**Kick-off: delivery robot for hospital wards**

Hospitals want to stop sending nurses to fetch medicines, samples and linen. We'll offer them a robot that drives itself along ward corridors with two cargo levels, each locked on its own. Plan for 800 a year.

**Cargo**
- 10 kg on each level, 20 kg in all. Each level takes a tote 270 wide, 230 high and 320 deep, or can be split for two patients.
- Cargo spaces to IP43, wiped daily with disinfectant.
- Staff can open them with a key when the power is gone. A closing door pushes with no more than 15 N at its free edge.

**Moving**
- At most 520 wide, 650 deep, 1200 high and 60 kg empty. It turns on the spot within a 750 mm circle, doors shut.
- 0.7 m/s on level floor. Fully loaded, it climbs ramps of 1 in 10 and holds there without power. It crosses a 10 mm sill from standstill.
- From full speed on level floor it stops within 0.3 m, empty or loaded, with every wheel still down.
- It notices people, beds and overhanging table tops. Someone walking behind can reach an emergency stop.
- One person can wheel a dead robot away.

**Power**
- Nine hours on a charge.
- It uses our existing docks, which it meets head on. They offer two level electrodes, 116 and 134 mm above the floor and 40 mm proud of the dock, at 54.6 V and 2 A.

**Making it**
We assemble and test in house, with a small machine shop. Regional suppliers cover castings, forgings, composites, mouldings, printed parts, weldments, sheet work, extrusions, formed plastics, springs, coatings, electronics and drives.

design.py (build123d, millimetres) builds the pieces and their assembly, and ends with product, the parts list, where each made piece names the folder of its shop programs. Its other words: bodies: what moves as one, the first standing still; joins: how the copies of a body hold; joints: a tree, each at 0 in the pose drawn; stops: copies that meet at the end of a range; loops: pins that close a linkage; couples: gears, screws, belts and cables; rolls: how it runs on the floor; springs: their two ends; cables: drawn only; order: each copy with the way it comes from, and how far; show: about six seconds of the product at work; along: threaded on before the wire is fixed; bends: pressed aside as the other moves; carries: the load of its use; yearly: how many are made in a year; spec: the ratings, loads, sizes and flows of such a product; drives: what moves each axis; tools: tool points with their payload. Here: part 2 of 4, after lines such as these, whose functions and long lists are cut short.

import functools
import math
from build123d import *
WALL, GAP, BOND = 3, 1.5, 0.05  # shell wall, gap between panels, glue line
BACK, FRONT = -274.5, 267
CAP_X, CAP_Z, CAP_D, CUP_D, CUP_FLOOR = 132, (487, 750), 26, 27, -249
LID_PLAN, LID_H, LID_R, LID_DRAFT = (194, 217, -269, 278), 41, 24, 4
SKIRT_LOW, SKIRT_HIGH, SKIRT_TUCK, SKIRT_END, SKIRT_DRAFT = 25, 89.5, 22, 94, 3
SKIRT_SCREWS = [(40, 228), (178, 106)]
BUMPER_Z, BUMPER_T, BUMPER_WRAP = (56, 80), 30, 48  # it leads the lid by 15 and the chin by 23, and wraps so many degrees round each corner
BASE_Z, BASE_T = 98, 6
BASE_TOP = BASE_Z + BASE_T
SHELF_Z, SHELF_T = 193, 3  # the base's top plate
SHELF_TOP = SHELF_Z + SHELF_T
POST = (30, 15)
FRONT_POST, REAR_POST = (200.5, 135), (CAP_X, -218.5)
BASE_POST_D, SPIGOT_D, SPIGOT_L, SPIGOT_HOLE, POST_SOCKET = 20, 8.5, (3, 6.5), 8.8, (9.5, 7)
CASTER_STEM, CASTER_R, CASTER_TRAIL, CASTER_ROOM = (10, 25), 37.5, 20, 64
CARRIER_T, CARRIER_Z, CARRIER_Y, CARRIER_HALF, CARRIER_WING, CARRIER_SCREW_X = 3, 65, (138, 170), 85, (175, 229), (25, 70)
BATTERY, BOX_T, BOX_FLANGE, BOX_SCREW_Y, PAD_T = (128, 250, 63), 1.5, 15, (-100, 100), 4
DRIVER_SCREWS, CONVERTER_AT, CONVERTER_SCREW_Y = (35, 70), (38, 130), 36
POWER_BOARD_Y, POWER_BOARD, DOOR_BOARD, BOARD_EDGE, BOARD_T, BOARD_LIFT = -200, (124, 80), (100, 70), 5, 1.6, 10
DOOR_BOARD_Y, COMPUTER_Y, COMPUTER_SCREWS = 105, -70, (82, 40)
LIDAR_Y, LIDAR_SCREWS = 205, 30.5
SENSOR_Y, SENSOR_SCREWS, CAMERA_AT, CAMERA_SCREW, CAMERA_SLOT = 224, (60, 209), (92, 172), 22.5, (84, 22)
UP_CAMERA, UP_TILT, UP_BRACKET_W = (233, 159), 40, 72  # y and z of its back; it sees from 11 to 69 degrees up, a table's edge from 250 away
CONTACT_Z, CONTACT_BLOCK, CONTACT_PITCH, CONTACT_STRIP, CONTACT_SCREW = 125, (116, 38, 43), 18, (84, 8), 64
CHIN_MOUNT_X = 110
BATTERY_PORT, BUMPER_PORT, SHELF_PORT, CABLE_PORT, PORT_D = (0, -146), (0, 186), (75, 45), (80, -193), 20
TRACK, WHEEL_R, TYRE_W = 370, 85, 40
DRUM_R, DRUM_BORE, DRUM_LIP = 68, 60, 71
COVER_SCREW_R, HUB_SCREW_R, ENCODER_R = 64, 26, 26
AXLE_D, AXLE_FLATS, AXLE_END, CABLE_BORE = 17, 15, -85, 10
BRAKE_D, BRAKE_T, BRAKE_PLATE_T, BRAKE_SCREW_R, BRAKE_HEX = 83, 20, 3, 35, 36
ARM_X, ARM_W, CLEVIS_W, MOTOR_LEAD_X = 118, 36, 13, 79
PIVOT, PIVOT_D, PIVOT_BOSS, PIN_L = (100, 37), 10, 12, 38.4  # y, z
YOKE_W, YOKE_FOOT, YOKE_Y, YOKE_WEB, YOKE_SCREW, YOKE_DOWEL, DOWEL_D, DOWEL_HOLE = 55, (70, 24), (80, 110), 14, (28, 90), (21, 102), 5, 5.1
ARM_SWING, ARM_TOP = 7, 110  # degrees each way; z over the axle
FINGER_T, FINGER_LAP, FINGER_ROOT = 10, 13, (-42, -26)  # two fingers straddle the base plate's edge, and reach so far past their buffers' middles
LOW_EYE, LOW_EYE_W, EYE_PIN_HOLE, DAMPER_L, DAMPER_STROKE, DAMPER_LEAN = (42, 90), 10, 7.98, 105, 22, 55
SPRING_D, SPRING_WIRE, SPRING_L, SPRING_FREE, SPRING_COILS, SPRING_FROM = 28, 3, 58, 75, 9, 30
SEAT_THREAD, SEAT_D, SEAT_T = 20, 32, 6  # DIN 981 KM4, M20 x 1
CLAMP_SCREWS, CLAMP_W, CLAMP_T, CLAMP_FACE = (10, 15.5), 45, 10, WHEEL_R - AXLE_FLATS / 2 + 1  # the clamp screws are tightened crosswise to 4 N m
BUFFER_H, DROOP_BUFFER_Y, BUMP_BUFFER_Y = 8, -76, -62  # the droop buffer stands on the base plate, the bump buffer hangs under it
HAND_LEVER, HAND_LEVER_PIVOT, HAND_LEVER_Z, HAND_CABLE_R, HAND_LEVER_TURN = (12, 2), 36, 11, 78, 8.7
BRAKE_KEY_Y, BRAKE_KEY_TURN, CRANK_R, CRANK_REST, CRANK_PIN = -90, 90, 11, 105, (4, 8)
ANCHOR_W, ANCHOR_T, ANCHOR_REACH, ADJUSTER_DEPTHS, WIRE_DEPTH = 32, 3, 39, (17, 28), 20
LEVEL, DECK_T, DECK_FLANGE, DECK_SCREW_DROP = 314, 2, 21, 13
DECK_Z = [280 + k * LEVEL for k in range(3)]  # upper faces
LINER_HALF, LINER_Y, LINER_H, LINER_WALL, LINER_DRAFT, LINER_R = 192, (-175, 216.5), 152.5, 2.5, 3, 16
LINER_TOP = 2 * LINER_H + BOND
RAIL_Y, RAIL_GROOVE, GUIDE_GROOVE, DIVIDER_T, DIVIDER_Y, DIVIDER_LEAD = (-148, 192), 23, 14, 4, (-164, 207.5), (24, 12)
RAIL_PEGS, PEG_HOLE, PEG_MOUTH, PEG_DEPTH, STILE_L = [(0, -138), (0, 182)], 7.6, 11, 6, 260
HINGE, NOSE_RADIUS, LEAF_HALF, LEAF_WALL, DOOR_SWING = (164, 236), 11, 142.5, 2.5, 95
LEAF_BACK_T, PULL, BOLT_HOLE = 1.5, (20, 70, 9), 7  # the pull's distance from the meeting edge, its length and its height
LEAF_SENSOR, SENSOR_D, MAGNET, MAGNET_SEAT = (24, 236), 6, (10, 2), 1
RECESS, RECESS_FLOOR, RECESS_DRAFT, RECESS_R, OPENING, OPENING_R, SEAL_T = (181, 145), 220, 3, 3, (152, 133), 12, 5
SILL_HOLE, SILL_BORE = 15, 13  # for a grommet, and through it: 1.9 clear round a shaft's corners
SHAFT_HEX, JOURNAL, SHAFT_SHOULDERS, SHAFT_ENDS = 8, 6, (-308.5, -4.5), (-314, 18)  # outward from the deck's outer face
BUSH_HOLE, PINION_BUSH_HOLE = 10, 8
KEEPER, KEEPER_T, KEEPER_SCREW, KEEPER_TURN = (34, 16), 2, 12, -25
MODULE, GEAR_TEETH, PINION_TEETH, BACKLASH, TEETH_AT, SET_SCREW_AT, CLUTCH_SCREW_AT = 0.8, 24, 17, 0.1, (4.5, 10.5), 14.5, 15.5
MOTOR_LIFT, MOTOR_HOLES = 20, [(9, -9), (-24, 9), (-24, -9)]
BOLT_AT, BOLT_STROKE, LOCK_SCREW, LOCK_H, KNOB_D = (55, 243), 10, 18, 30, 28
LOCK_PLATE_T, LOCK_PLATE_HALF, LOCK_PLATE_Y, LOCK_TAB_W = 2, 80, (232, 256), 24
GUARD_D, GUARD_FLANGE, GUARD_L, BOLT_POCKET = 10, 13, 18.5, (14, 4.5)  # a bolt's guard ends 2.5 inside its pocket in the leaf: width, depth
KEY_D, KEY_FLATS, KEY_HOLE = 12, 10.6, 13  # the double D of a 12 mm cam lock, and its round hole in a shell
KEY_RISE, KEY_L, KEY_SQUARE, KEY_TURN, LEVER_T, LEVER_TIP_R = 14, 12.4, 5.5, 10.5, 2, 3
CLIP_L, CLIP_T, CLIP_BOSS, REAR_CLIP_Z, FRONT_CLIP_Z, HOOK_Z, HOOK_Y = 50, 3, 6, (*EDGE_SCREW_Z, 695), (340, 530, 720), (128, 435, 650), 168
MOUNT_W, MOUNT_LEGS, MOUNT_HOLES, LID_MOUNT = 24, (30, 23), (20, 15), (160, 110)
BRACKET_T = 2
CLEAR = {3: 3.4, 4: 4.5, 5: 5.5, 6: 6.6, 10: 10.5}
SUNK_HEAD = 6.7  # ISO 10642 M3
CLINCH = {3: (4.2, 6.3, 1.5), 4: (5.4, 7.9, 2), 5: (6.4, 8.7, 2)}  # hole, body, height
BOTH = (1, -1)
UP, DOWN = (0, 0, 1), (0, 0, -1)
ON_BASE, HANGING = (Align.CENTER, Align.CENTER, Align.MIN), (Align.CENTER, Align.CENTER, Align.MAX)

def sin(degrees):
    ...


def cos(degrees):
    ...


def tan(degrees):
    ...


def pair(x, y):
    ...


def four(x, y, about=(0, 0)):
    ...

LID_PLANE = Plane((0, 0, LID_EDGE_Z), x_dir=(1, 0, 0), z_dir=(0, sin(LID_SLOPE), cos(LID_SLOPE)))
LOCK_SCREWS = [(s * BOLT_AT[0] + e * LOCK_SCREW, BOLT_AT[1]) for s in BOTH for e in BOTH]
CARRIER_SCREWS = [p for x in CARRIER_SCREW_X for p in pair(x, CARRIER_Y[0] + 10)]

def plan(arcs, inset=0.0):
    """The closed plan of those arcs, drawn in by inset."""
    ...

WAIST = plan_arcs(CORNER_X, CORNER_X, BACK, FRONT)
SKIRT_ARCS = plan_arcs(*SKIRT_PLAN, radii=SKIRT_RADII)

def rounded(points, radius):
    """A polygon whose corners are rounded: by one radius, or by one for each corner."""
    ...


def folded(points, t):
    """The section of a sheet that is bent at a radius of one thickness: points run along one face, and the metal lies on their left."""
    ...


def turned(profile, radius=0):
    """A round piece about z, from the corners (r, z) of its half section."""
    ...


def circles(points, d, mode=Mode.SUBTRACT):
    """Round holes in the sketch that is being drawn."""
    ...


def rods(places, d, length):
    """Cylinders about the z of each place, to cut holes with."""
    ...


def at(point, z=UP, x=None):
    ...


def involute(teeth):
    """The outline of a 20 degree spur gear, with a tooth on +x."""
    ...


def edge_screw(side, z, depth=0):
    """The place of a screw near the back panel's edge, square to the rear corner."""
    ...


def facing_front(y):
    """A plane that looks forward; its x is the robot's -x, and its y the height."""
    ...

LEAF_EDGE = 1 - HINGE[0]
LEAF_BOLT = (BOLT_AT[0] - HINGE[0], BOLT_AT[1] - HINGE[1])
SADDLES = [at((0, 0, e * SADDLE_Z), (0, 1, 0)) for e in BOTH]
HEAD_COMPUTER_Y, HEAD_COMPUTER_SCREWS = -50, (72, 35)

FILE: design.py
def make_bumper_carrier():  # backs the skirt's wall behind the bumper, and leads a blow into the base plate
    with BuildPart() as carrier:
        with BuildSketch(Plane.XY.offset(CARRIER_Z)):
            add(plan(SKIRT_ARCS, WALL + (SKIRT_HIGH - CARRIER_Z) * tan(SKIRT_DRAFT) + 0.5))
            wing = [(CARRIER_HALF, CARRIER_Y[1] + 10), (CARRIER_HALF, CARRIER_WING[1] - 28), (CARRIER_HALF + 45, CARRIER_WING[1]), CARRIER_WING, (CARRIER_WING[0], FRONT)]
            add(rounded(wing + [(-x, y) for x, y in wing[::-1]], [0, 10, 20, 3, 0, 0, 3, 20, 10, 0]), mode=Mode.INTERSECT)
            with Locations((0, SKIRT_SCREWS[0][1] - 15)):
                RectangleRounded(2 * SKIRT_SCREWS[0][0] + 24, 48, 8, mode=Mode.SUBTRACT)
        extrude(amount=CARRIER_T)
        with BuildSketch(Plane.YZ):
            add(folded([(CARRIER_Y[0], BASE_Z - CARRIER_T), (CARRIER_Y[1] - CARRIER_T, BASE_Z - CARRIER_T), (CARRIER_Y[1] - CARRIER_T, CARRIER_Z), (CARRIER_Y[1] + 10, CARRIER_Z)], CARRIER_T))
        extrude(amount=CARRIER_HALF, both=True)
        add(rods([Pos(*p, BASE_Z) for p in CARRIER_SCREWS], CLEAR[6], 8), mode=Mode.SUBTRACT)
    return carrier.part


def brake_screws():
    return [(BRAKE_SCREW_R * cos(a), BRAKE_SCREW_R * sin(a)) for a in range(45, 360, 90)]


def double_d(d, flats):
    """A circle with two flats, which look along y."""
    with BuildSketch() as section:
        Circle(d / 2)
        Rectangle(d + 1, flats, mode=Mode.INTERSECT)
    return section.sketch


def brake_plate_blank():
    with BuildPart() as plate:
        with BuildSketch() as outline:
            Circle(BRAKE_D / 2)
            SlotCenterPoint((0, HAND_CABLE_R / 2), (0, HAND_CABLE_R), 16)  # the ear for the release cable's adjuster
            fillet([v for v in outline.vertices() if BRAKE_D / 4 < v.Y < BRAKE_D / 2], 6)
            circles([(0, HAND_CABLE_R)], 5)
            add(double_d(AXLE_D + 0.2, AXLE_FLATS + 0.2), mode=Mode.SUBTRACT)
        extrude(amount=BRAKE_PLATE_T)
    return plate.part


def make_brake_plate():  # keys the brake to the shaft's flats, between their shoulder and the arm
    with BuildPart() as plate:
        add(brake_plate_blank())
        with Locations(*[at((*p, 0), DOWN) for p in brake_screws()]):
            CounterSinkHole(CLEAR[3] / 2, SUNK_HEAD / 2 + 0.1, counter_sink_angle=90)
    return plate.part


def make_lock_plate():  # lies on a deck under both solenoids, dowelled by the bolt guards; its tab keys the lock's barrel and holds the surround
    face = FRONT - WALL - 2 * BOND
    with BuildPart() as plate:
        with BuildSketch(Plane.YZ):
            add(folded([(BOLT_AT[1], 0), (face, 0), (face, KEY_RISE + 11)], LOCK_PLATE_T))
        extrude(amount=LOCK_TAB_W / 2, both=True)
        fillet(plate.edges().filter_by(Axis.Y).group_by(Axis.Z)[-1], 4)
        with BuildSketch(facing_front(face)):
            with Locations((0, KEY_RISE)):
                add(double_d(KEY_D + 0.15, KEY_FLATS + 0.15))
        extrude(amount=-LOCK_PLATE_T, mode=Mode.SUBTRACT)
        with BuildSketch():
            notch = LEAF_SENSOR[0] + 7
            half = [(notch, BOLT_AT[1]), (notch, LOCK_PLATE_Y[0]), (LOCK_PLATE_HALF, LOCK_PLATE_Y[0]), (LOCK_PLATE_HALF, LOCK_PLATE_Y[1])]
            add(rounded(half + [(-x, y) for x, y in half[::-1]], 3))
            circles(pair(*BOLT_AT), GUARD_FLANGE + 0.2)
            circles(LOCK_SCREWS, CLEAR[3])
        extrude(amount=LOCK_PLATE_T)
    return plate.part


def make_release_lever():  # the key turns it: one way it lifts the right bolt's knob, the other way the left one's
    with BuildPart() as lever:
        with BuildSketch():
            reach, rise = BOLT_AT[0] + 2, LOCK_PLATE_T + LOCK_H - KEY_RISE - LEVER_TIP_R - 0.5
            for s in BOTH:
                SlotCenterPoint((s * reach / 2, rise / 2), (s * reach, rise), 2 * LEVER_TIP_R)
            Circle(7)
            Rectangle(KEY_SQUARE + 0.15, KEY_SQUARE + 0.15, mode=Mode.SUBTRACT)
        extrude(amount=LEVER_T)
    return lever.part


CRANK_EYE = (CRANK_R * sin(CRANK_REST), -CRANK_R * cos(CRANK_REST))


def make_brake_crank():  # on the square of the lid's key lock
    with BuildPart() as crank:
        with BuildSketch():
            SlotCenterPoint((CRANK_EYE[0] / 2, CRANK_EYE[1] / 2), CRANK_EYE, 13)
            Rectangle(KEY_SQUARE + 0.15, KEY_SQUARE + 0.15, mode=Mode.SUBTRACT)
            circles([CRANK_EYE], 3)
        extrude(amount=LEVER_T)
    return crank.part


def adjuster_seats():
    """On the cable anchor's rear face, from the key lock's seat on the lid; one lies over the other, so that both wires are drawn alike."""
    return [at((0, -ANCHOR_REACH, -depth), (0, -1, 0)) for depth in ADJUSTER_DEPTHS]


def make_cable_anchor():  # bonded under the lid; it keys the lock's barrel, and both release cables' casings bear on it
    with BuildPart() as anchor:
        with BuildSketch(Plane.YZ):
            add(folded([(16, -WALL - BOND), (-ANCHOR_REACH, -WALL - BOND), (-ANCHOR_REACH, -ADJUSTER_DEPTHS[1] - 8)], ANCHOR_T))
        extrude(amount=ANCHOR_W / 2, both=True)
        fillet([*anchor.edges().filter_by(Axis.Z).group_by(Axis.Y)[-1], *anchor.edges().filter_by(Axis.Y).group_by(Axis.Z)[0]], 3)
        extrude(double_d(KEY_D + 0.15, KEY_FLATS + 0.15), -10, mode=Mode.SUBTRACT)
        add(rods(adjuster_seats(), 5, 8), mode=Mode.SUBTRACT)
    return anchor.part


def make_bush_keeper():  # backs a door bush, and so takes the thrust of a hand that leans on the leaf
    with BuildPart() as keeper:
        with BuildSketch():
            SlotOverall(*KEEPER)
            circles([(0, 0)], JOURNAL + 1)
            circles(pair(KEEPER_SCREW, 0), CLEAR[3])
        extrude(amount=KEEPER_T)
    return keeper.part


def camera_screws():
    return [(s * CAMERA_AT[0] + e * CAMERA_SCREW, CAMERA_AT[1]) for s in BOTH for e in BOTH]


def make_sensor_bracket():
    with BuildPart() as bracket:
        with BuildSketch(Plane.YZ):
            add(folded([(SENSOR_SCREWS[1] - 8, BASE_TOP), (SENSOR_Y, BASE_TOP), (SENSOR_Y, SHELF_Z)], BRACKET_T))
        extrude(amount=130, both=True)
        with BuildSketch(facing_front(SENSOR_Y)):
            wing = [(75, BASE_TOP - 1), (75, CAMERA_AT[1] - 40), (128, CAMERA_AT[1] - 12), (128, CAMERA_AT[1] + 12)]
            add(rounded(wing + [(-x, z) for x, z in wing[::-1]], [0, 8, 4, 4, 4, 4, 8, 0]))
        extrude(amount=-40, mode=Mode.INTERSECT)
        with BuildSketch(facing_front(SENSOR_Y)):
            circles(camera_screws(), CLEAR[3], Mode.ADD)
            circles(pair(CONTACT_SCREW, CONTACT_Z), CLINCH[3][0], Mode.ADD)
            circles(pair(*CAMERA_AT), 12, Mode.ADD)
            with Locations((0, CONTACT_Z)):
                RectangleRounded(CONTACT_STRIP[0] + 8, 26, 3)
            with Locations((0, UP_CAMERA[1] + 17)):
                RectangleRounded(UP_BRACKET_W + 6, 60, 4)
        extrude(amount=-BRACKET_T, mode=Mode.SUBTRACT)
        add(rods([Pos(*p, BASE_TOP) for p in pair(*SENSOR_SCREWS)], CLEAR[4], 6), mode=Mode.SUBTRACT)
    return bracket.part


UP_CAMERA_SEAT = at((0, *UP_CAMERA), (0, cos(UP_TILT), sin(UP_TILT)), (1, 0, 0))


def make_camera_bracket():  # hangs under the top plate, on the lidar's rear screws
    foot, screws_y, back = SHELF_Z - BRACKET_T, LIDAR_Y - LIDAR_SCREWS, (UP_CAMERA_SEAT * Pos(0, 0, -BRACKET_T)).position
    with BuildPart() as bracket:
        with BuildSketch(Plane.YZ):
            add(folded([(screws_y - 7, foot), (back.Y - (foot - back.Z) * tan(UP_TILT), foot), (back.Y + 11 * sin(UP_TILT), back.Z - 11 * cos(UP_TILT))], BRACKET_T))
        extrude(amount=UP_BRACKET_W / 2, both=True)
        add(rods([Pos(*p, foot) for p in pair(LIDAR_SCREWS, screws_y)] + [UP_CAMERA_SEAT * Pos(p) for p in pair(CAMERA_SCREW, 0)], CLEAR[3], 6) + rods([UP_CAMERA_SEAT], 12, 6), mode=Mode.SUBTRACT)
    return bracket.part


def angle_bracket(foot, upright, width):
    """An angle with its heel on the y axis, its foot along -x and its upright along +z."""
    with BuildPart() as angle:
        with BuildSketch(Plane.XZ):
            add(folded([(-foot, 0), (0, 0), (0, upright)], BRACKET_T))
        extrude(amount=width / 2, both=True)
        fillet([*angle.edges().filter_by(Axis.Z).group_by(Axis.X)[0], *angle.edges().filter_by(Axis.X).group_by(Axis.Z)[-1]], 3)
    return angle.part


def make_panel_mount():  # a clinch nut sits in its upright
    with BuildPart() as mount:
        add(angle_bracket(*MOUNT_LEGS, MOUNT_W))
        add(rods([Pos(-MOUNT_HOLES[0], 0, 0)], CLEAR[4], 6) + rods([at((0, 0, MOUNT_HOLES[1]), (1, 0, 0))], CLINCH[4][0], 6), mode=Mode.SUBTRACT)
    return mount.part


def chin_mount(side):
    """Where the screw of a mount stands, and the mount's turn: its foot is bonded to the chin, and its upright lies on the base plate."""
    centre, r = WAIST[4]
    way = Vector(side * CHIN_MOUNT_X, math.sqrt((r - WALL - 2 * BOND - MOUNT_HOLES[1]) ** 2 - CHIN_MOUNT_X ** 2)).normalized()
    return at(centre + way * (r - WALL - 2 * BOND - MOUNT_HOLES[1]) + Vector(0, 0, BASE_TOP), -way, DOWN)


def hanger_eye(end):
    """Where a lid hanger's screw lies, in the lid's own y and z."""
    eye = LID_PLANE.to_local_coords(Vector(0, end * LID_MOUNT[1], DECK_Z[2] + MOUNT_HOLES[1]))
    return eye.Y, eye.Z


def hanger(end):
    drop = LID_H - WALL - BOND - hanger_eye(end)[1]
    with BuildPart() as strap:
        add(angle_bracket(20, drop + 8, MOUNT_W))
        add(rods([at((0, 0, drop), (1, 0, 0))], 5.5, 6), mode=Mode.SUBTRACT)
    return strap.part


def make_front_hanger():
    return hanger(1)


def make_rear_hanger():
    return hanger(-1)


def make_charging_strip():
    half = CONTACT_STRIP[0] / 2
    with BuildPart() as strip:
        with BuildSketch(Plane.XZ):
            add(folded([(half, -14), (half, 1), (-half, 1), (-half, -14)], 1))
        extrude(amount=CONTACT_STRIP[1] / 2, both=True)
        add(rods([at((0, 0, -10.5), (1, 0, 0))], 2.5, 2 * half + 2), mode=Mode.SUBTRACT)  # solder eyes
    return strip.part


# ================================================================ flat plastics and foam
DIVIDER_H = LINER_TOP - 2 * LINER_WALL - RAIL_GROOVE - GUIDE_GROOVE - 2.5


def make_divider():  # its tapered corners find the flared grooves
    with BuildPart() as sheet:
        with BuildSketch():
            long, high = (DIVIDER_Y[1] - DIVIDER_Y[0]) / 2, DIVIDER_H / 2
            upper = [(long, high), (DIVIDER_LEAD[0] - long, high), (-long, high - DIVIDER_LEAD[1])]
            add(rounded(upper + [(x, -y) for x, y in upper[::-1]], 8))
        extrude(amount=DIVIDER_T)
    return sheet.part


def make_leaf_back():  # bonded to the rim and the ribs, it shuts the leaf into a stiff box and gives the seal a flat face
    with BuildPart() as sheet:
        with BuildSketch():
            RectangleRounded(-LEAF_EDGE, 2 * LEAF_HALF, 1)
            with Locations(*[(LEAF_BOLT[0] - LEAF_EDGE / 2, end * LEAF_HALF) for end in BOTH]):
                RectangleRounded(BOLT_POCKET[0], 2 * BOLT_POCKET[1], 1, mode=Mode.SUBTRACT)
        extrude(amount=-LEAF_BACK_T)
    return sheet.part


def make_door_seal():  # semi-closed EPDM foam, 3 kPa when the leaves squeeze it by 1.5, which takes 0.7 N m
    with BuildPart() as seal:
        with BuildSketch():
            RectangleRounded(2 * RECESS[0] - 8, 2 * RECESS[1] - 6, 6)
            RectangleRounded(2 * OPENING[0] + 1, 2 * OPENING[1] + 1, OPENING_R, mode=Mode.SUBTRACT)
        extrude(amount=SEAL_T)
    return seal.part


def make_battery_pad():
    with BuildPart() as pad:
        with BuildSketch():
            RectangleRounded(40, 200, 5)
        extrude(amount=-PAD_T)
    return pad.part


def make_side_hook():  # tucks behind the front panels' edges
    with BuildPart() as hook:
        with BuildSketch():
            RectangleRounded(30, 36, 4)
        extrude(amount=-WALL)
    return hook.part


# ================================================================ profiles
def post_section():
    with BuildSketch() as section:
        RectangleRounded(*POST, 1.5)
        Circle(2.5, mode=Mode.SUBTRACT)  # screw port, at the core size of M6
        with Locations(*pair(9.25, 0)):
            RectangleRounded(6.5, 10, 1.5, mode=Mode.SUBTRACT)
    return section.sketch


POST_L, POST_THREAD = DECK_Z[2] - DECK_T - SHELF_TOP, 26


def post_holes(front):
    """Heights and sizes of a post's cross holes: clear for the decks' screws, tapped for the panels'."""
    threads = FRONT_CLIP_Z if front else REAR_CLIP_Z + CAP_Z
    return [(z - DECK_SCREW_DROP - SHELF_TOP, CLEAR[5]) for z in DECK_Z] + [(z - SHELF_TOP, 5) for z in threads]


def post(front):
    with BuildPart() as bar:
        with BuildSketch():
            add(post_section())
        extrude(amount=POST_L)
        Cylinder(3, POST_THREAD, align=ON_BASE, mode=Mode.SUBTRACT)
        add(at((0, 0, 0), DOWN) * drilled(*POST_SOCKET), mode=Mode.SUBTRACT)
        add([rods([at((0, 0, z), (0, 1, 0))], d, 20)[0] for z, d in post_holes(front)], mode=Mode.SUBTRACT)
    return bar.part


def make_front_post():
    return post(True)


def make_rear_post():
    return post(False)


BASE_POST_L = SHELF_Z - BASE_TOP


def base_post_end(shoulder, spigot):
    """From the spigot's tip to the shoulder's rim; a spigot that points down is negative."""
    tip, r = shoulder + spigot, SPIGOT_D / 2
    return [(r - 0.5, tip), (r, tip - math.copysign(1, spigot)), (r, shoulder), (BASE_POST_D / 2, shoulder)]


def make_base_post():  # its spigots line up base plate, top plate and tower before the tie screws go in
    with BuildPart() as bar:
        outside = base_post_end(0, -SPIGOT_L[0]) + base_post_end(BASE_POST_L, SPIGOT_L[1])[::-1]
        add(turned(outside + [(CLEAR[6] / 2, outside[-1][1]), (CLEAR[6] / 2, outside[0][1])]))
    return bar.part


def make_clamp_plate():  # flat bar; it stands 1 clear of the arm, so that it squeezes the shaft's flats
    with BuildPart() as plate:
        with BuildSketch():
            Rectangle(ARM_W, CLAMP_W)
            circles(four(*CLAMP_SCREWS), CLEAR[6])
        extrude(amount=-CLAMP_T)
    return plate.part


def rail_section(groove):
    """A hollow rib, with a flared groove whose floor lies so far above its foot."""
    slot = DIVIDER_T / 2 + 0.4
    half = [(12, 0), (12, 2), (6.2, 2), (6.2, groove), (slot + 2, groove + 2), (slot + 2, groove + 4.2), (7.5, groove + 7.7), (6, groove + 9), (slot, groove + 5), (slot, groove)]
    radii = [0.4, 1, 2, 1, 1, 1, 0.8, 0.8, 1, 0.4]
    with BuildSketch() as section:
        add(rounded(half + [(-x, z) for x, z in half[::-1]], radii + radii[::-1]))
        with Locations((0, groove / 2 + 0.5)):
            RectangleRounded(8.4, groove - 5, 1, mode=Mode.SUBTRACT)
    return section.sketch


def rail_holes():
    return [at((0, 0, y - sum(RAIL_Y) / 2), (0, -1, 0)) for _, y in RAIL_PEGS]


def make_divider_rail():  # lies on two screw heads, held down by the divider; it lifts out after it, and leaves the floor flat
    with BuildPart() as rail:
        with BuildSketch():
            add(rail_section(RAIL_GROOVE))
        extrude(amount=(RAIL_Y[1] - RAIL_Y[0]) / 2, both=True)
        with Locations(*rail_holes()):
            CounterSinkHole(PEG_HOLE / 2, PEG_MOUTH / 2, PEG_DEPTH, 90)
    return rail.part


def make_divider_guide():  # on the ceiling, 277 above the floor
    with BuildPart() as guide:
        with BuildSketch():
            add(rail_section(GUIDE_GROOVE))
        extrude(amount=(RAIL_Y[1] - RAIL_Y[0]) / 2, both=True)
    return guide.part


def make_divider_stile():  # the guide's profile, bonded on the divider's front edge: its foot reaches 11 behind each leaf, so that either one holds the divider in
    with BuildPart() as stile:
        with BuildSketch():
            add(rail_section(GUIDE_GROOVE))
        extrude(amount=STILE_L / 2, both=True)
    return stile.part


def band(window, t=CLIP_T):
    """The strip of a clip that lies against the skin, within a window."""
    return (plan(WAIST, WALL + BOND) - plan(WAIST, WALL + BOND + t)) & window


def rear_clip_section():
    face = REAR_POST[1] - POST[1] / 2
    with BuildSketch() as section:
        for end, t in ((68, CLIP_T), (47, CLIP_BOSS)):  # thicker where the edge screw bites
            add(band(rounded([tuple(WAIST[1][0])[:2], *[tuple(WAIST[1][0] + Vector(sin(a), -cos(a)) * 130)[:2] for a in (29, end)]], 0), t))
        add(rounded([(CAP_X - 10, face), (CAP_X - 10, face - CLIP_T), (200, face - CLIP_T), (200, face)], [0.5, 0.5, 0, 0]) & plan(WAIST, WALL + 1))
    return section.sketch


def make_rear_clip():  # bonded to a side panel; the back panel's edge screws go into it
    with BuildPart() as clip:
        with BuildSketch():
            add(rear_clip_section())
        extrude(amount=CLIP_L / 2, both=True)
        add(rods([at((CAP_X, REAR_POST[1] - POST[1] / 2, 0), (0, 1, 0))], CLEAR[6], 8) + rods([edge_screw(1, 0, WALL + CLIP_BOSS / 2)], 4, CLIP_BOSS + 2), mode=Mode.SUBTRACT)
    return clip.part


def front_clip_section():
    face, start = FRONT_POST[0] + POST[1] / 2, FRONT_POST[1] - 10
    with BuildSketch() as section:
        add(band(rounded([(150, 156), (240, 156), (240, 220), (150, 188)], 0)))
        add(rounded([(face, start), (face + CLIP_T, start), (face + CLIP_T, 156), (230, 156), (230, 156 + CLIP_T), (face, 156 + CLIP_T)], [0.5, 0.5, 1, 0, 0, 3]) & plan(WAIST, WALL + 1))
    return section.sketch


def make_front_clip():  # bonded to the door surround
    with BuildPart() as clip:
        with BuildSketch():
            add(front_clip_section())
        extrude(amount=CLIP_L / 2, both=True)
        add(rods([at((FRONT_POST[0] + POST[1] / 2, FRONT_POST[1], 0), (1, 0, 0))], CLEAR[6], 8), mode=Mode.SUBTRACT)
    return clip.part


# ================================================================ turned and milled
# The hub motor's pieces lie about z, outboard up, with the tyre's middle on z = 0.
HALF_TYRE = TYRE_W / 2
INNER_BEARING, OUTER_BEARING, STATOR_SEAT, STATOR_FLAT, CABLE_HOLE_AT, LEAD_HOLE = -22, 19, (1, 20), 9, -7.5, 6.5
FLATS_END = ARM_X + ARM_W / 2 + BRAKE_PLATE_T - TRACK / 2
COVER_JOURNAL, DRUM_JOURNAL = (AXLE_D - 0.02) / 2, 14.98 / 2  # the standing inner rings slide on, with retaining compound
AXLE_PROFILE = [(COVER_JOURNAL - 0.5, AXLE_END), (COVER_JOURNAL, AXLE_END + 0.5), (COVER_JOURNAL, INNER_BEARING + 10), (11, INNER_BEARING + 10), (11, STATOR_SEAT[0]), (STATOR_SEAT[1] / 2, STATOR_SEAT[0]),
                (STATOR_SEAT[1] / 2, OUTER_BEARING - 0.7), (STATOR_SEAT[1] / 2 - 0.5, OUTER_BEARING - 0.2), (DRUM_JOURNAL, OUTER_BEARING - 0.2), (DRUM_JOURNAL, 27.5), (DRUM_JOURNAL - 0.5, 28)]
AXLE_BORE_DEPTH = 80
DRUM_SEAT, COVER_SEAT = 31.98 / 2, 34.98 / 2  # N7 for the outer rings of a 6002 and a 6003
DRUM_OUTSIDE = [(DRUM_R - 0.5, -HALF_TYRE), (DRUM_R, 0.5 - HALF_TYRE), (DRUM_R, HALF_TYRE), (DRUM_LIP, HALF_TYRE), (DRUM_LIP, 22.5), (DRUM_LIP - 0.5, 23), (20, 23), (20, 29), (19.5, 29.5)]

DRUM_INSIDE = [(DRUM_BORE + 0.5, -HALF_TYRE), (DRUM_BORE, 0.5 - HALF_TYRE), (DRUM_BORE, 12), (57, 12), (57, OUTER_BEARING), (16.5, OUTER_BEARING), (DRUM_SEAT, OUTER_BEARING + 0.5), (DRUM_SEAT, 28), (14, 28), (14, 29.5)]
COVER_OUTSIDE = [(DRUM_LIP - 0.5, -24), (DRUM_LIP, -23.5), (DRUM_LIP, -HALF_TYRE), (DRUM_BORE - 0.05, -HALF_TYRE), (DRUM_BORE - 0.05, -17.5), (DRUM_BORE - 0.55, -17), (22, -17), (22, -12.5), (21.5, -12)]
SEAL_SEAT, BOSS_END = (30, -30), -33  # DIN 3760 17 x 30 x 7
COVER_INSIDE = [(18, -12), (COVER_SEAT, -12.5), (COVER_SEAT, INNER_BEARING), (SEAL_SEAT[0] / 2 + 0.4, INNER_BEARING), (SEAL_SEAT[0] / 2, INNER_BEARING - 0.8), (SEAL_SEAT[0] / 2, SEAL_SEAT[1]), (10, SEAL_SEAT[1]), (10, BOSS_END)]
COVER_BOSS = [(20, BOSS_END), (21, BOSS_END + 1), (21, COVER_OUTSIDE[0][1])]  # its hexagon drives the brake's disc
HEX_END = COVER_BOSS[-1][1] - 1
COVER_THREAD, COVER_DRILL = 10, 13


def drilled(d, depth):
    """A drill's hole, from z = 0 down to its point."""
    return turned([(0, 0), (d / 2, 0), (d / 2, d / 2 / tan(59) - depth), (0, -depth)])


def make_motor_shaft():
    with BuildPart() as shaft:
        add(turned([(0, AXLE_END), *AXLE_PROFILE, (0, AXLE_PROFILE[-1][1])]))
        add(at((0, 0, AXLE_END), DOWN) * drilled(CABLE_BORE, AXLE_BORE_DEPTH), mode=Mode.SUBTRACT)
        with Locations(*[(0, s * (AXLE_FLATS / 2 + 2), FLATS_END) for s in BOTH]):
            Box(20, 4, FLATS_END - AXLE_END, align=HANGING, mode=Mode.SUBTRACT)
        with Locations((0, STATOR_FLAT + 2, STATOR_SEAT[0])):
            Box(20, 4, 20, align=ON_BASE, mode=Mode.SUBTRACT)
        with Locations(at((0, 0, CABLE_HOLE_AT), (0, 1, 0))):
            Cylinder(LEAD_HOLE / 2, 12, align=ON_BASE, mode=Mode.SUBTRACT)
    return shaft.part


def make_motor_drum():
    with BuildPart() as drum:
        add(turned(DRUM_OUTSIDE + DRUM_INSIDE[::-1]))
        with Locations(at((0, 0, -HALF_TYRE), DOWN)):
            with PolarLocations(COVER_SCREW_R, 6):
                add(drilled(4 - 0.7, COVER_DRILL), mode=Mode.SUBTRACT)
                Cylinder(2, COVER_THREAD, align=HANGING, mode=Mode.SUBTRACT)
        with Locations((0, 0, OUTER_BEARING)):
            with PolarLocations(HUB_SCREW_R, 3):
                Cylinder(1.5, 5, align=ON_BASE, mode=Mode.SUBTRACT)
    return drum.part


def make_motor_cover():
    with BuildPart() as cover:
        add(turned(COVER_OUTSIDE + COVER_INSIDE + COVER_BOSS))
        with BuildSketch(Plane.XY.offset(HEX_END)):
            Circle(BRAKE_HEX)
            RegularPolygon(BRAKE_HEX / 2, 6, major_radius=False, mode=Mode.SUBTRACT)
        extrude(amount=BOSS_END - HEX_END, mode=Mode.SUBTRACT)
        with PolarLocations(COVER_SCREW_R, 6):
            Cylinder(CLEAR[4] / 2, 60, mode=Mode.SUBTRACT)
    return cover.part


def finger(side, buffer_y, face):
    """The corners of the arm's upper (1) or lower (-1) finger, from the throat round its tip; it lies flat on its buffer's face at the end of the swing."""
    tip, back = buffer_y - FINGER_LAP, face + side * FINGER_T
    corners = [(FINGER_ROOT[0], face), (tip, face), (tip, back), (FINGER_ROOT[1], back)]
    return [Vector(PIVOT) + (Vector(p) - Vector(PIVOT)).rotate(Axis.Z, -side * ARM_SWING) for p in corners]


def arm_outline():
    """The arm from the side, in the robot's y and z: a sketch with rounded corners."""
    upper, lower = finger(1, DROOP_BUFFER_Y, BASE_TOP + BUFFER_H), finger(-1, BUMP_BUFFER_Y, BASE_Z - BUFFER_H)
    fork = [((lower[-1].X, CLAMP_FACE), 8), *zip(lower[::-1] + upper, (4, 3, 2, 8, 8, 2, 3, 12)), ((upper[-1].X, ARM_TOP), 12)]
    # the leg runs from the damper's eye down to the pivot
    along = (Vector(PIVOT) - Vector(LOW_EYE)).normalized()
    over, under = (Vector(PIVOT) + (along + along.rotate(Axis.Z, e * 90)) * PIVOT_BOSS for e in BOTH)
    leg = [(over + along * (ARM_TOP - over.Y) / along.Y, 12), (over, PIVOT_BOSS), (under, PIVOT_BOSS), (under + along * (CLAMP_FACE - under.Y) / along.Y, 12)]
    with BuildSketch() as outline:
        add(rounded(*zip(*fork, *leg)))
    return outline.sketch


CLEVIS_END, CLEVIS_L, CLEVIS_FLOOR, CLAMP_THREAD, CLAMP_DRILL = LOW_EYE[0] - 7, 16, LOW_EYE[1] - 9, 14, 18


def clevis():
    """The mouth of the pocket for the damper's eye."""
    with BuildSketch(Plane.XY.offset(ARM_TOP)) as slot:
        SlotCenterPoint((0, CLEVIS_END + CLEVIS_L / 2), (0, CLEVIS_END), CLEVIS_W)
    return slot.sketch


def make_suspension_arm():
    with BuildPart() as arm:
        with BuildSketch(Plane.YZ):
            add(arm_outline())
            circles([PIVOT], 12)
            circles([LOW_EYE], EYE_PIN_HOLE)
            with Locations((0, WHEEL_R)):
                Rectangle(AXLE_D + 0.2, AXLE_FLATS, mode=Mode.SUBTRACT)
        extrude(amount=ARM_W / 2, both=True)
        extrude(clevis(), CLEVIS_FLOOR - ARM_TOP, mode=Mode.SUBTRACT)
        with Locations(*[at((*p, CLAMP_FACE), DOWN) for p in four(*CLAMP_SCREWS)]):
            add(drilled(5, CLAMP_DRILL), mode=Mode.SUBTRACT)
            Cylinder(3, CLAMP_THREAD, align=HANGING, mode=Mode.SUBTRACT)
    return arm.part


YOKE_LOW, YOKE_R, DOWEL_DEPTH, YOKE_THREAD, YOKE_DRILL = PIVOT[1] - PIVOT_BOSS, 7, 10, 17, 21


def yoke_outline():
    foot = [(YOKE_FOOT[0] / 2, BASE_Z), (YOKE_FOOT[0] / 2, BASE_Z - YOKE_FOOT[1]), (YOKE_W / 2, BASE_Z - YOKE_FOOT[1] - 16)]
    half = foot + [(YOKE_W / 2, YOKE_LOW), (PIN_L / 2 + 1, YOKE_LOW), (PIN_L / 2, YOKE_LOW + 2), (PIN_L / 2, BASE_Z - YOKE_WEB)]
    radii = [0, 0, YOKE_R, 0, 0, 0, YOKE_R]
    return rounded(half + [(-x, z) for x, z in half[::-1]], radii + radii[::-1])


def make_pivot_yoke():  # both eyes are reamed in line, and two dowels square it on the base plate, which sets the wheel's toe
    with BuildPart() as yoke:
        with BuildSketch(facing_front(YOKE_Y[0])):
            add(yoke_outline())
        extrude(amount=YOKE_Y[1] - YOKE_Y[0])
        add(rods([at((0, *PIVOT), (1, 0, 0))], PIVOT_D - 0.02, YOKE_W), mode=Mode.SUBTRACT)
        with Locations(*[(*p, BASE_Z) for p in pair(*YOKE_SCREW)]):
            add(drilled(5, YOKE_DRILL), mode=Mode.SUBTRACT)
            Cylinder(3, YOKE_THREAD, align=HANGING, mode=Mode.SUBTRACT)
        with Locations(*[(*p, BASE_Z) for p in pair(*YOKE_DOWEL)]):
            add(drilled(DOWEL_D - 0.2, DOWEL_DEPTH), mode=Mode.SUBTRACT)
            Cylinder(DOWEL_D / 2 - 0.01, DOWEL_DEPTH - 2.5, align=HANGING, mode=Mode.SUBTRACT)
    return yoke.part


PIN_PROFILE = [(PIVOT_D / 2 - 0.52, -PIN_L / 2), (PIVOT_D / 2 - 0.02, 0.5 - PIN_L / 2), (PIVOT_D / 2 - 0.02, PIN_L / 2 - 0.5), (PIVOT_D / 2 - 0.52, PIN_L / 2)]
PIN_THREAD = 12


def make_pivot_pin():  # the damper hangs on it, between the cheeks
    with BuildPart() as pin:
        add(turned(PIN_PROFILE + [(2.5, PIN_L / 2), (2.5, -PIN_L / 2)]))
        with Locations(*[at((0, 0, e * PIN_L / 2), (0, 0, e)) for e in BOTH]):
            Cylinder(3, PIN_THREAD, align=HANGING, mode=Mode.SUBTRACT)
    return pin.part


def make_spring():
    with BuildPart() as coil:
        Cylinder(SPRING_D / 2, SPRING_L, align=ON_BASE)
        Cylinder(SPRING_D / 2 - SPRING_WIRE, SPRING_L, align=ON_BASE, mode=Mode.SUBTRACT)
    return coil.part


JOURNAL_R, SHAFT_FLAT = JOURNAL / 2 - 0.025, 2.5
SHAFT_LEAD = [(3.5, SHAFT_SHOULDERS[0]), (4.8, SHAFT_SHOULDERS[0] + 3.5)]  # the cone that leads the hexagon through the leaf
SHAFT_THREADS = [Pos(0, SHAFT_HEX / 2, -(LEVEL + DECK_T) / 2) * saddle for saddle in SADDLES]


def make_door_shaft():  # hexagon bar
    with BuildPart() as shaft:
        with BuildSketch(Plane.XY.offset(SHAFT_SHOULDERS[0])):
            RegularPolygon(SHAFT_HEX / 2, 6, major_radius=False)
        extrude(amount=SHAFT_SHOULDERS[1] - SHAFT_SHOULDERS[0])
        add(turned([*SHAFT_LEAD, (SHAFT_LEAD[1][0], SHAFT_SHOULDERS[0])]), mode=Mode.SUBTRACT)
        low, high = SHAFT_ENDS
        add(turned([(0, low), (JOURNAL_R - 0.5, low), (JOURNAL_R, low + 0.5), (JOURNAL_R, high - 0.5), (JOURNAL_R - 0.5, high), (0, high)]))
        with Locations((-SHAFT_FLAT - 1, 0, TEETH_AT[1])):
            Box(2, 8, 10, align=ON_BASE, mode=Mode.SUBTRACT)
        add(rods(SHAFT_THREADS, 3, 3 * SHAFT_HEX), mode=Mode.SUBTRACT)
    return shaft.part


GEAR_PROFILE = [(5, KEEPER_T + 0.8), (5, TEETH_AT[0]), (MODULE * (GEAR_TEETH / 2 + 1), TEETH_AT[0]), (MODULE * (GEAR_TEETH / 2 + 1), TEETH_AT[1]), (7.5, TEETH_AT[1]), (7.5, 18), (7, 18.5)]


def make_door_gear():
    with BuildPart() as gear:
        with BuildSketch(Plane.XY.offset(TEETH_AT[0])):
            add(involute(GEAR_TEETH))
        extrude(amount=TEETH_AT[1] - TEETH_AT[0])
        add(turned([(0, GEAR_PROFILE[0][1]), *[(min(r, 7.5), z) for r, z in GEAR_PROFILE[:3] + GEAR_PROFILE[5:]], (0, GEAR_PROFILE[-1][1])]))
        Cylinder(JOURNAL / 2, 40, mode=Mode.SUBTRACT)
        with Locations(at((0, 0, SET_SCREW_AT), (-1, 0, 0))):
            Cylinder(2, 10, align=ON_BASE, mode=Mode.SUBTRACT)
    return gear.part


PINION_BORE, RING_BORE, RING_Z = 8, 7, (2.7, 9.7)  # tolerance ring BN 8 x 7
PINION_PROFILE = [(5.2, 1.3), (5.5, 1.6), (5.5, TEETH_AT[0])]
CLUTCH_R, CLUTCH_TOP, CLUTCH_DRILL, CLUTCH_REAM = PINION_BORE / 2 - 0.025, MOTOR_LIFT - 0.5, 9.7, 7.4
CLUTCH_PROFILE = [(JOURNAL_R - 0.5, -4), (JOURNAL_R, -3.5), (JOURNAL_R, 1.3), (CLUTCH_R - 0.4, 1.3), (CLUTCH_R, 1.7), (CLUTCH_R, TEETH_AT[1]), (5.5, TEETH_AT[1]), (5.5, TEETH_AT[1] + 1), (7.5, TEETH_AT[1] + 1), (7.5, CLUTCH_TOP)]


def make_clutch_hub():  # drives the pinion through a tolerance ring; its journal runs in a bush in the deck, which takes the teeth's force off the gearmotor
    with BuildPart() as hub:
        add(turned([(0, CLUTCH_PROFILE[0][1]), *CLUTCH_PROFILE, (0, CLUTCH_TOP)]))
        add(sleeve(RING_BORE, (PINION_BORE, RING_Z[0] - 0.1, RING_Z[1] + 0.1)), mode=Mode.SUBTRACT)
        with Locations((0, 0, CLUTCH_TOP)):
            add(drilled(5.8, CLUTCH_DRILL), mode=Mode.SUBTRACT)
            Cylinder(3.01, CLUTCH_REAM, align=HANGING, mode=Mode.SUBTRACT)
        with Locations(at((0, 0, CLUTCH_SCREW_AT), (1, 0, 0))):
            Cylinder(2, 10, align=ON_BASE, mode=Mode.SUBTRACT)
    return hub.part


def make_door_pinion():
    with BuildPart() as pinion:
        with BuildSketch(Plane.XY.offset(TEETH_AT[0])):
            add(involute(PINION_TEETH))
        extrude(amount=TEETH_AT[1] - TEETH_AT[0])
        add(turned([(0, PINION_PROFILE[0][1]), *PINION_PROFILE, (0, TEETH_AT[0])]))
        with Locations((0, 0, TEETH_AT[1])):
            CounterSinkHole(PINION_BORE / 2, PINION_BORE / 2 + 0.5, counter_sink_angle=90)
    return pinion.part


MIDDLE_BUSH = [(BUSH_HOLE / 2 - 0.3, -6), (BUSH_HOLE / 2 + 0.04, -5.5), (BUSH_HOLE / 2 + 0.04, DECK_T / 2), (5.75, DECK_T / 2), (5.75, 6)]


def make_middle_bush():  # takes the tips of two shafts; it comes out upward, and the lower shaft after it
    with BuildPart() as bush:
        add(turned(MIDDLE_BUSH + [(JOURNAL / 2 + 0.05, 6), (JOURNAL / 2 + 0.05, -6)]))
    return bush.part


GUARD_R, GUARD_BORE = GUARD_D / 2 - 0.03, 6.5
GUARD_PROFILE = [(GUARD_R - 0.5, -GUARD_L), (GUARD_R, 0.5 - GUARD_L), (GUARD_R, 0), (GUARD_FLANGE / 2, 0), (GUARD_FLANGE / 2, LOCK_PLATE_T - 0.1)]


def make_bolt_guard():  # sheathes a bolt from the deck into the leaf; the solenoid shuts its flange in
    with BuildPart() as guard:
        add(turned(GUARD_PROFILE + [(GUARD_BORE / 2, GUARD_PROFILE[-1][1]), (GUARD_BORE / 2, -GUARD_L)]))
    return guard.part


# ================================================================ circuit boards
def bare_board(size):
    with BuildPart() as board:
        with BuildSketch():
            RectangleRounded(*size, 3)
            circles(four(size[0] / 2 - BOARD_EDGE, size[1] / 2 - BOARD_EDGE), 3.2)
        extrude(amount=BOARD_T)
    return board.part


def make_power_board():
    return bare_board(POWER_BOARD)


def make_door_board():
    return bare_board(DOOR_BOARD)


# ================================================================ bought parts, to their catalogue sizes
BUTTON_HEAD = {3: (5.7, 1.65, 2), 4: (7.6, 2.2, 2.5), 5: (9.5, 2.75, 3), 6: (10.5, 3.3, 4)}  # ISO 7380: across, high, key
CAP_HEAD = {3: (5.5, 3, 2.5), 4: (7, 4, 3), 5: (8.5, 5, 4), 6: (10, 6, 5)}  # ISO 4762


@functools.cache
def screw(standard, d, length):
    across, high, key = (BUTTON_HEAD if standard == "ISO7380" else CAP_HEAD)[d]
    head = [(across / 2, 0.15 * high), (0.45 * across, 0.4 * high), (0.22 * across + 0.2, high)] if standard == "ISO7380" else [(across / 2, 0.9 * high), (0.45 * across, high)]
    with BuildPart() as part:
        add(turned([(0, -length), (0.38 * d, -length), (d / 2, 0.12 * d - length), (d / 2, 0), (across / 2, 0), *head, (0, high)]))
        with BuildSketch(Plane.XY.offset(high)):
            RegularPolygon(key / 2, 6, major_radius=False)
        extrude(amount=-0.55 * high, mode=Mode.SUBTRACT)
    return part.part


def make_sunk_screw():
    with BuildPart() as part:
        add(turned([(0, -8), (1.2, -8), (1.5, -7.7), (1.5, 1.5 - SUNK_HEAD / 2), (SUNK_HEAD / 2, 0), (0, 0)]))
        with BuildSketch():
            RegularPolygon(1, 6, major_radius=False)
        extrude(amount=-1.1, mode=Mode.SUBTRACT)
    return part.part


def make_tapping_screw():
    with BuildPart() as part:
        add(turned([(0, -9.5), (0.3, -9.5), (1.45, -7.2), (1.45, 0), (2.75, 0), (2.75, 1.4), (1.8, 2.4), (0, 2.4)]))
        with Locations((0, 0, 2.4)):
            Box(2.8, 0.7, 2, mode=Mode.SUBTRACT)
            Box(0.7, 2.8, 2, mode=Mode.SUBTRACT)
    return part.part


def make_set_screw():
    with BuildPart() as part:
        add(turned([(0, -5), (1.3, -5), (2, -4.3), (2, 0), (0, 0)]))
        with BuildSketch():
            RegularPolygon(1, 6, major_radius=False)
        extrude(amount=-2, mode=Mode.SUBTRACT)
    return part.part


def sleeve(bore, *steps):
    """A round part with a plain bore, from its steps: outside diameter, from z, to z."""
    with BuildPart() as part:
        for d, low, high in steps:
            with Locations((0, 0, low)):
                Cylinder(d / 2, high - low, align=ON_BASE)
        if bore:
            Cylinder(bore / 2, 400, mode=Mode.SUBTRACT)
    return part.part


def dowel(d, length):
    with BuildPart() as pin:
        Cylinder(d / 2, length, align=ON_BASE)
        chamfer(pin.edges().filter_by(GeomType.CIRCLE), d / 10)
    return pin.part


@functools.cache
def clinch_nut(d):
    return sleeve(d, (CLINCH[d][0], -0.9, 0), (CLINCH[d][1], 0, CLINCH[d][2]))


def hex_spacer(d, flats, length, stud):
    """Its stud points down from z = 0, and its other end is tapped."""
    with BuildPart() as part:
        with BuildSketch():
            RegularPolygon(flats / 2, 6, major_radius=False)
        extrude(amount=length)
        Cylinder(d / 2, stud, align=HANGING)
        with Locations((0, 0, length)):
            Cylinder(d / 2, min(2.4 * d, length - 2), align=HANGING, mode=Mode.SUBTRACT)
    return part.part


def make_buffer():
    return sleeve(0, (20, 0, BUFFER_H), (6, -6, 0))


def make_caster_nut():
    with BuildPart() as nut:
        add([ring_nut(10, 16, 8.4), sleeve(10, (15, 8.4, 11.4))])
    return nut.part


def make_crank_pin():
    with BuildPart() as pin:
        add(sleeve(0, (3, -4, 0), (CRANK_PIN[0], 0, CRANK_PIN[1]), (7, CRANK_PIN[1], CRANK_PIN[1] + 3)))
        with BuildSketch(Plane.XY.offset(CRANK_PIN[1] + 3)):
            RegularPolygon(1, 6, major_radius=False)
        extrude(amount=-2, mode=Mode.SUBTRACT)
    return pin.part


def make_cable_adjuster():
    """A hollow screw with its lock nut, which bears on z = 0; the casing sits in its head."""
    with BuildPart() as adjuster:
        add([sleeve(2, (5, -4, 7), (7.5, 7, 15)), ring_nut(5, 8, 2.7)])
        with Locations((0, 0, 15)):
            Cylinder(2.6, 6, align=HANGING, mode=Mode.SUBTRACT)
    return adjuster.part


def make_lip_seal():
    """On the meeting edge of a right leaf; its lip is drawn 0.4 into the left one."""
    with BuildPart() as seal:
        with BuildSketch():
            add(rounded([(0, 2), (0, 10), (-0.5, 10), (-0.5, 3.6), (-2.2, 9.1), (-2.6, 9), (-0.5, 2)], 0))
        extrude(amount=LEAF_HALF - 0.5, both=True)
    return seal.part


def make_doorway_strip():
    """It lines a doorway, and closes the gap between the surround and the liner."""
    with BuildPart() as strip:
        with BuildSketch():
            for inset, mode in ((BOND, Mode.ADD), (BOND + 1, Mode.SUBTRACT)):
                RectangleRounded(2 * (OPENING[0] - inset), 2 * (OPENING[1] - inset), OPENING_R - inset, mode=mode)
        extrude(amount=-15)
    return strip.part


def grommet(t):
    r = PORT_D / 2
    with BuildPart() as ring:
        add(turned([(r - 2, 2), (r - 2, -t - 2.5), (r - 0.5, -t - 2.5), (r + 0.8, -t - 0.5), (r + 0.8, -t), (r, -t), (r, 0), (r + 2.5, 0), (r + 2.5, 2)]))
    return ring.part


def make_sill_grommet():
    """Its rim keeps what runs over a recess's sill out of the hole."""
    r = SILL_HOLE / 2
    with BuildPart() as ring:
        add(turned([(SILL_BORE / 2, 1), (SILL_BORE / 2, -WALL - 1.2), (r - 0.3, -WALL - 1.2), (r + 0.6, -WALL - 0.3), (r + 0.6, -WALL), (r, -WALL), (r, 0), (r + 1.5, 0), (r + 1.5, 1)]))
    return ring.part


def make_leaf_plug():
    with BuildPart() as plug:
        add(turned([(0, -4), (BOLT_HOLE / 2 - 0.4, -4), (BOLT_HOLE / 2 + 0.15, -3), (BOLT_HOLE / 2 + 0.15, 0), (5, 0), (4.5, 1), (0, 1)]))
    return plug.part


def make_leaf_sensor():
    with BuildPart() as switch:
        r = SENSOR_D / 2
        add(turned([(0, -8), (r - 0.5, -8), (r, -7.5), (r, 0), (4.5, 0), (4.5, 1), (r, 1), (r, 10), (0, 10)]))
    return switch.part


def make_shaft_seal():
    with BuildPart() as seal:
        r = SEAL_SEAT[0] / 2 + 0.1
        add(turned([(r, 0), (r, 7), (r - 1.6, 7), (r - 1.6, 1.6), (10.4, 1.6), (10.4, 6), (9.2, 6), (AXLE_D / 2, 5), (9.2, 3), (9.2, 0)]))
    return seal.part


BRAKE_DISC_Z = (13.9, 17.9)
HAND_LEVER_AXIS = at((0, HAND_LEVER_PIVOT, HAND_LEVER_Z), (-1, 0, 0))


def make_brake():
    """Magnet body with its springs and armature, and the end plate on three pillars."""
    with BuildPart() as brake:
        add(turned([(11, 0), (BRAKE_D / 2, 0), (BRAKE_D / 2, BRAKE_DISC_Z[0] - 0.1), (23, BRAKE_DISC_Z[0] - 0.1), (23, 11), (11, 11)]))
        add(sleeve(46, (BRAKE_D, BRAKE_DISC_Z[1] + 0.1, BRAKE_T)))
        with PolarLocations(BRAKE_D / 2 - 3, 3):
            Cylinder(2.5, BRAKE_T, align=ON_BASE)
        with Locations(*brake_screws()):
            Cylinder(1.5, 7, align=ON_BASE, mode=Mode.SUBTRACT)
        with Locations((0, BRAKE_D / 2, HAND_LEVER_Z)):  # the release lever's slot and pin
            Box(HAND_LEVER[0] + 0.2, 18, 4.2, mode=Mode.SUBTRACT)
        add(rods([HAND_LEVER_AXIS], 2, HAND_LEVER[0] + 1))
    return brake.part


def make_brake_lever():
    """Drawn toward the brake plate, it lifts the armature against its springs."""
    with BuildPart() as lever:
        with BuildSketch(Plane.XY.offset(HAND_LEVER_Z)):
            add(rounded([*pair(HAND_LEVER[0] / 2, HAND_CABLE_R + 6), *pair(-HAND_LEVER[0] / 2, HAND_LEVER_PIVOT)], [4, 4, 0, 0]))
            circles([(0, HAND_CABLE_R)], 2.5)
        extrude(amount=HAND_LEVER[1] / 2, both=True)
        add(rods([HAND_LEVER_AXIS], 4, HAND_LEVER[0]))
        add(rods([HAND_LEVER_AXIS], 2.1, HAND_LEVER[0]), mode=Mode.SUBTRACT)
    return lever.part


def make_brake_disc():
    with BuildPart() as disc:
        with BuildSketch(Plane.XY.offset(BRAKE_DISC_Z[0])):
            Circle(35)
            RegularPolygon(BRAKE_HEX / 2 + 0.05, 6, major_radius=False, mode=Mode.SUBTRACT)
        extrude(amount=BRAKE_DISC_Z[1] - BRAKE_DISC_Z[0])
    return disc.part


def make_stator():
    with BuildPart() as stator:
        add(turned([(0, STATOR_SEAT[0]), (33, STATOR_SEAT[0]), (33, -9), (53.5, -9), (53.5, 11), (0, 11)]))
        with PolarLocations(47, 27, start_angle=180 / 27):  # slot openings
            with Locations((6, 0)):
                Box(4, 2, 30, mode=Mode.SUBTRACT)
        with BuildSketch(Plane.XY.offset(-14)):  # coils
            with PolarLocations(43, 27):
                RectangleRounded(14, 7.5, 2.5)
        extrude(amount=30)
        with BuildSketch():
            Circle(STATOR_SEAT[1] / 2 + 0.02)
            with Locations((0, STATOR_FLAT + 2.05)):
                Rectangle(20, 4, mode=Mode.SUBTRACT)
        extrude(amount=12, mode=Mode.SUBTRACT)
        with Locations((0, -ENCODER_R, STATOR_SEAT[0])):  # seat of the read head
            Box(12.1, 6.1, 2, align=ON_BASE, mode=Mode.SUBTRACT)
    return stator.part


def make_magnet_ring():
    with BuildPart() as ring:
        add(sleeve(2 * 54, (2 * DRUM_BORE - 0.06, -10, 12)))
        with PolarLocations(54, 30):
            Box(5, 1.2, 30, mode=Mode.SUBTRACT)
    return ring.part


def make_encoder_head():
    with BuildPart() as head:
        with Locations((0, -ENCODER_R, STATOR_SEAT[0] + 2)):
            Box(12, 6, 17.5, align=HANGING)
    return head.part


def eye(d, bore, width, z):
    return Pos(0, 0, z) * Rot(0, 90, 0) * sleeve(bore, (d, -width / 2, width / 2))


def make_damper_body():
    with BuildPart() as body:
        add(sleeve(0, (18, 46, DAMPER_L - 14), (SPRING_D + 2, SPRING_FROM + SPRING_L, SPRING_FROM + SPRING_L + 5), (11, 80, DAMPER_L - 6)))
        add([eye(18, PIVOT_D, 14, DAMPER_L), eye(14, PIVOT_D, PIN_L - 0.4, DAMPER_L)])
        with Locations((0, 0, 46)):
            Cylinder(4.05, 40, align=ON_BASE, mode=Mode.SUBTRACT)
    return body.part


def make_damper_rod():
    with BuildPart() as rod:
        add(sleeve(0, (8, 5, 74), (SEAT_THREAD, SPRING_FROM - 2 * SEAT_T, SPRING_FROM + 5)))
        add(eye(15, 8.05, LOW_EYE_W, 0))  # 18 across its corners, so that the seats pass over it
    return rod.part


def make_spring_seat():
    """A slotted nut on the damper's rod, for a hook spanner: one sets the preload, a second locks it."""
    with BuildPart() as seat:
        add(turned([(SEAT_THREAD / 2, -SEAT_T), (13, -SEAT_T), (SEAT_D / 2, 1.7 - SEAT_T), (SEAT_D / 2, 0), (SEAT_THREAD / 2, 0)]))
        with PolarLocations(SEAT_D / 2, 4):
            Box(4, 4, SEAT_T, align=HANGING, mode=Mode.SUBTRACT)
    return seat.part


def make_caster_stem():
    with BuildPart() as stem:
        with BuildSketch():
            RegularPolygon(11, 6, major_radius=False)
        extrude(amount=-6)
        add(sleeve(0, (CASTER_STEM[0], 0, CASTER_STEM[1]), (40, -11, -6), (12, -24, -11)))
    return stem.part


def make_caster_fork():
    """About its swivel, with the floor on z = 0; the wheels trail toward -y."""
    with BuildPart() as fork:
        add(sleeve(0, (40, BASE_Z - 20, BASE_Z - 11)))
        with BuildSketch(Plane.YZ):
            add(rounded([(18, BASE_Z - 19), (-19, BASE_Z - 19), (-CASTER_TRAIL - 26, 58), (-CASTER_TRAIL - 10, 23), (-8, 27)], [0, 0, 12, 10, 10]))
            circles([(-CASTER_TRAIL, CASTER_R)], 8.1)
        extrude(amount=5.5, both=True)
        with Locations((0, 0, BASE_Z)):
            Cylinder(6.05, 24.5, align=HANGING, mode=Mode.SUBTRACT)
    return fork.part


def make_caster_wheels():
    half = [(4, 6), (CASTER_R, 6), (CASTER_R, 20), (24, 20), (23, 17), (9, 17), (8, 20), (0, 20)]
    with BuildPart() as twin:
        add(turned([(r, -z) for r, z in half[::-1]] + half, [0, 0, 0, 0, 0, 4, 2, 0, 0, 2, 4, 0, 0, 0, 0, 0]))
    return twin.part


def make_battery():
    with BuildPart() as pack:
        Box(*BATTERY, align=ON_BASE)
        fillet(pack.edges(), 4)
        add(at((0, -BATTERY[1] / 2, 46), (0, -1, 0)) * sleeve(0, (12, -1, 3)))
    return pack.part


def finned_case(size, ears, screws, fins, sockets=()):
    """An aluminium case on a flange with holes for M4, with cooling fins along y and sockets (x, y, z, size) on its walls."""
    with BuildPart() as case:
        with BuildSketch():
            RectangleRounded(*ears, 3)
            circles(screws, 5)
        extrude(amount=3)
        Box(*size, align=ON_BASE)
        with Locations((0, 0, size[2])):
            with GridLocations(size[0] / (fins + 1), 0, fins, 1):
                Box(size[0] / (fins + 1) - 2, size[1], 12, mode=Mode.SUBTRACT)
        for *place, block in sockets:
            with Locations(tuple(place)):
                Box(*block)
    return case.part


def make_wheel_driver():
    return finned_case((97, 128, 31), (97, 150), four(*DRIVER_SCREWS), 11, [(s * 51, y, 13, (10, n, 12)) for s in BOTH for y, n in ((0, 24), (38, 20), (-38, 20))])


def make_converter():
    return finned_case((60, 58, 30), (60, 82), [(0, e * CONVERTER_SCREW_Y) for e in BOTH], 7, [(x, -31, 12, (10, 6, 10)) for x in (-18, 18)])


def make_motion_computer():
    with BuildPart() as unit:
        add(finned_case((150, 110, 40), (176, 110), four(*COMPUTER_SCREWS), 17, [(x, e * 56, 15, (16, 6, 13)) for e in BOTH for x in (-50, -25, 0, 25, 50)]))
        with Locations((0, 0, 34)):
            Box(62, 62, 16, align=ON_BASE)
        with Locations((0, 0, 42)):
            Cylinder(28, 8, align=ON_BASE, mode=Mode.SUBTRACT)
            Cylinder(11, 7, align=ON_BASE)
            with PolarLocations(18, 7):
                Box(17, 2, 6, align=ON_BASE)
        with BuildSketch(Plane.XY.offset(50)):  # finger guard
            for r in (27, 21, 15, 9):
                Circle(r)
                Circle(r - 1.5, mode=Mode.SUBTRACT)
            with PolarLocations(0, 2, start_angle=45, angular_range=180):
                Rectangle(72, 2)
        extrude(amount=1.5)
    return unit.part


def make_screen_computer():
    return finned_case((130, 100, 28), (156, 100), four(*HEAD_COMPUTER_SCREWS), 13, [(x, e * 51, 12, (14, 6, 10)) for e in BOTH for x in (-44, -22, 0, 22, 44)])


def make_lidar():
    with BuildPart() as lidar:
        with BuildSketch():
            RectangleRounded(77, 77, 12)
        extrude(amount=18)
        add(turned([(0, 18), (36, 18), (33, 39), (0, 39)], [0, 0, 3, 0]))
        with Locations(*four(LIDAR_SCREWS, LIDAR_SCREWS)):
            Cylinder(1.5, 8, align=ON_BASE, mode=Mode.SUBTRACT)
    return lidar.part


def make_depth_camera():
    with BuildPart() as camera:
        with BuildSketch():
            SlotOverall(90, 25)
        extrude(amount=25)
        with Locations(*[(x, 0, 25) for x in (-25, -8, 25)]):
            Cylinder(5, 2, mode=Mode.SUBTRACT)
        with Locations(*pair(CAMERA_SCREW, 0)):
            Cylinder(1.5, 6, align=ON_BASE, mode=Mode.SUBTRACT)
    return camera.part


def make_bumper():
    """A rubber switch strip, as it lies round the front skirt."""
    def inset(z):
        return (SKIRT_HIGH - z) * tan(SKIRT_DRAFT) - BOND

    def body(rows):
        return Solid.make_loft([(Pos(0, 0, z) * plan(SKIRT_ARCS, d)).outer_wire() for z, d in rows], ruled=True)

    low, high = BUMPER_Z
    with BuildPart() as strip:
        add(body([(low, 1 - BUMPER_T / 2), (low + 3, 3 - BUMPER_T), (low + 8, 0.5 - BUMPER_T), (high - 8, 0.5 - BUMPER_T), (high - 3, 3 - BUMPER_T), (high, 1 - BUMPER_T / 2)]))
        add(body([(z, inset(z)) for z in (low - 1, high + 1)]), mode=Mode.SUBTRACT)
        with BuildSketch():
            corner = SKIRT_ARCS[3][0]
            end = corner + Vector(sin(BUMPER_WRAP), cos(BUMPER_WRAP)) * 200
            add(rounded([(corner.X, corner.Y), (end.X, end.Y), (-end.X, end.Y), (-corner.X, corner.Y)], 0))
        extrude(amount=high, mode=Mode.INTERSECT)
    return strip.part


def d_shaft(d, low, high):
    with BuildPart() as shaft:
        with BuildSketch(Plane.XY.offset(low)):
            Circle(d / 2)
            with Locations((d / 2 + 0.5, 0)):
                Rectangle(2, d, mode=Mode.SUBTRACT)
        extrude(amount=high - low)
    return shaft.part
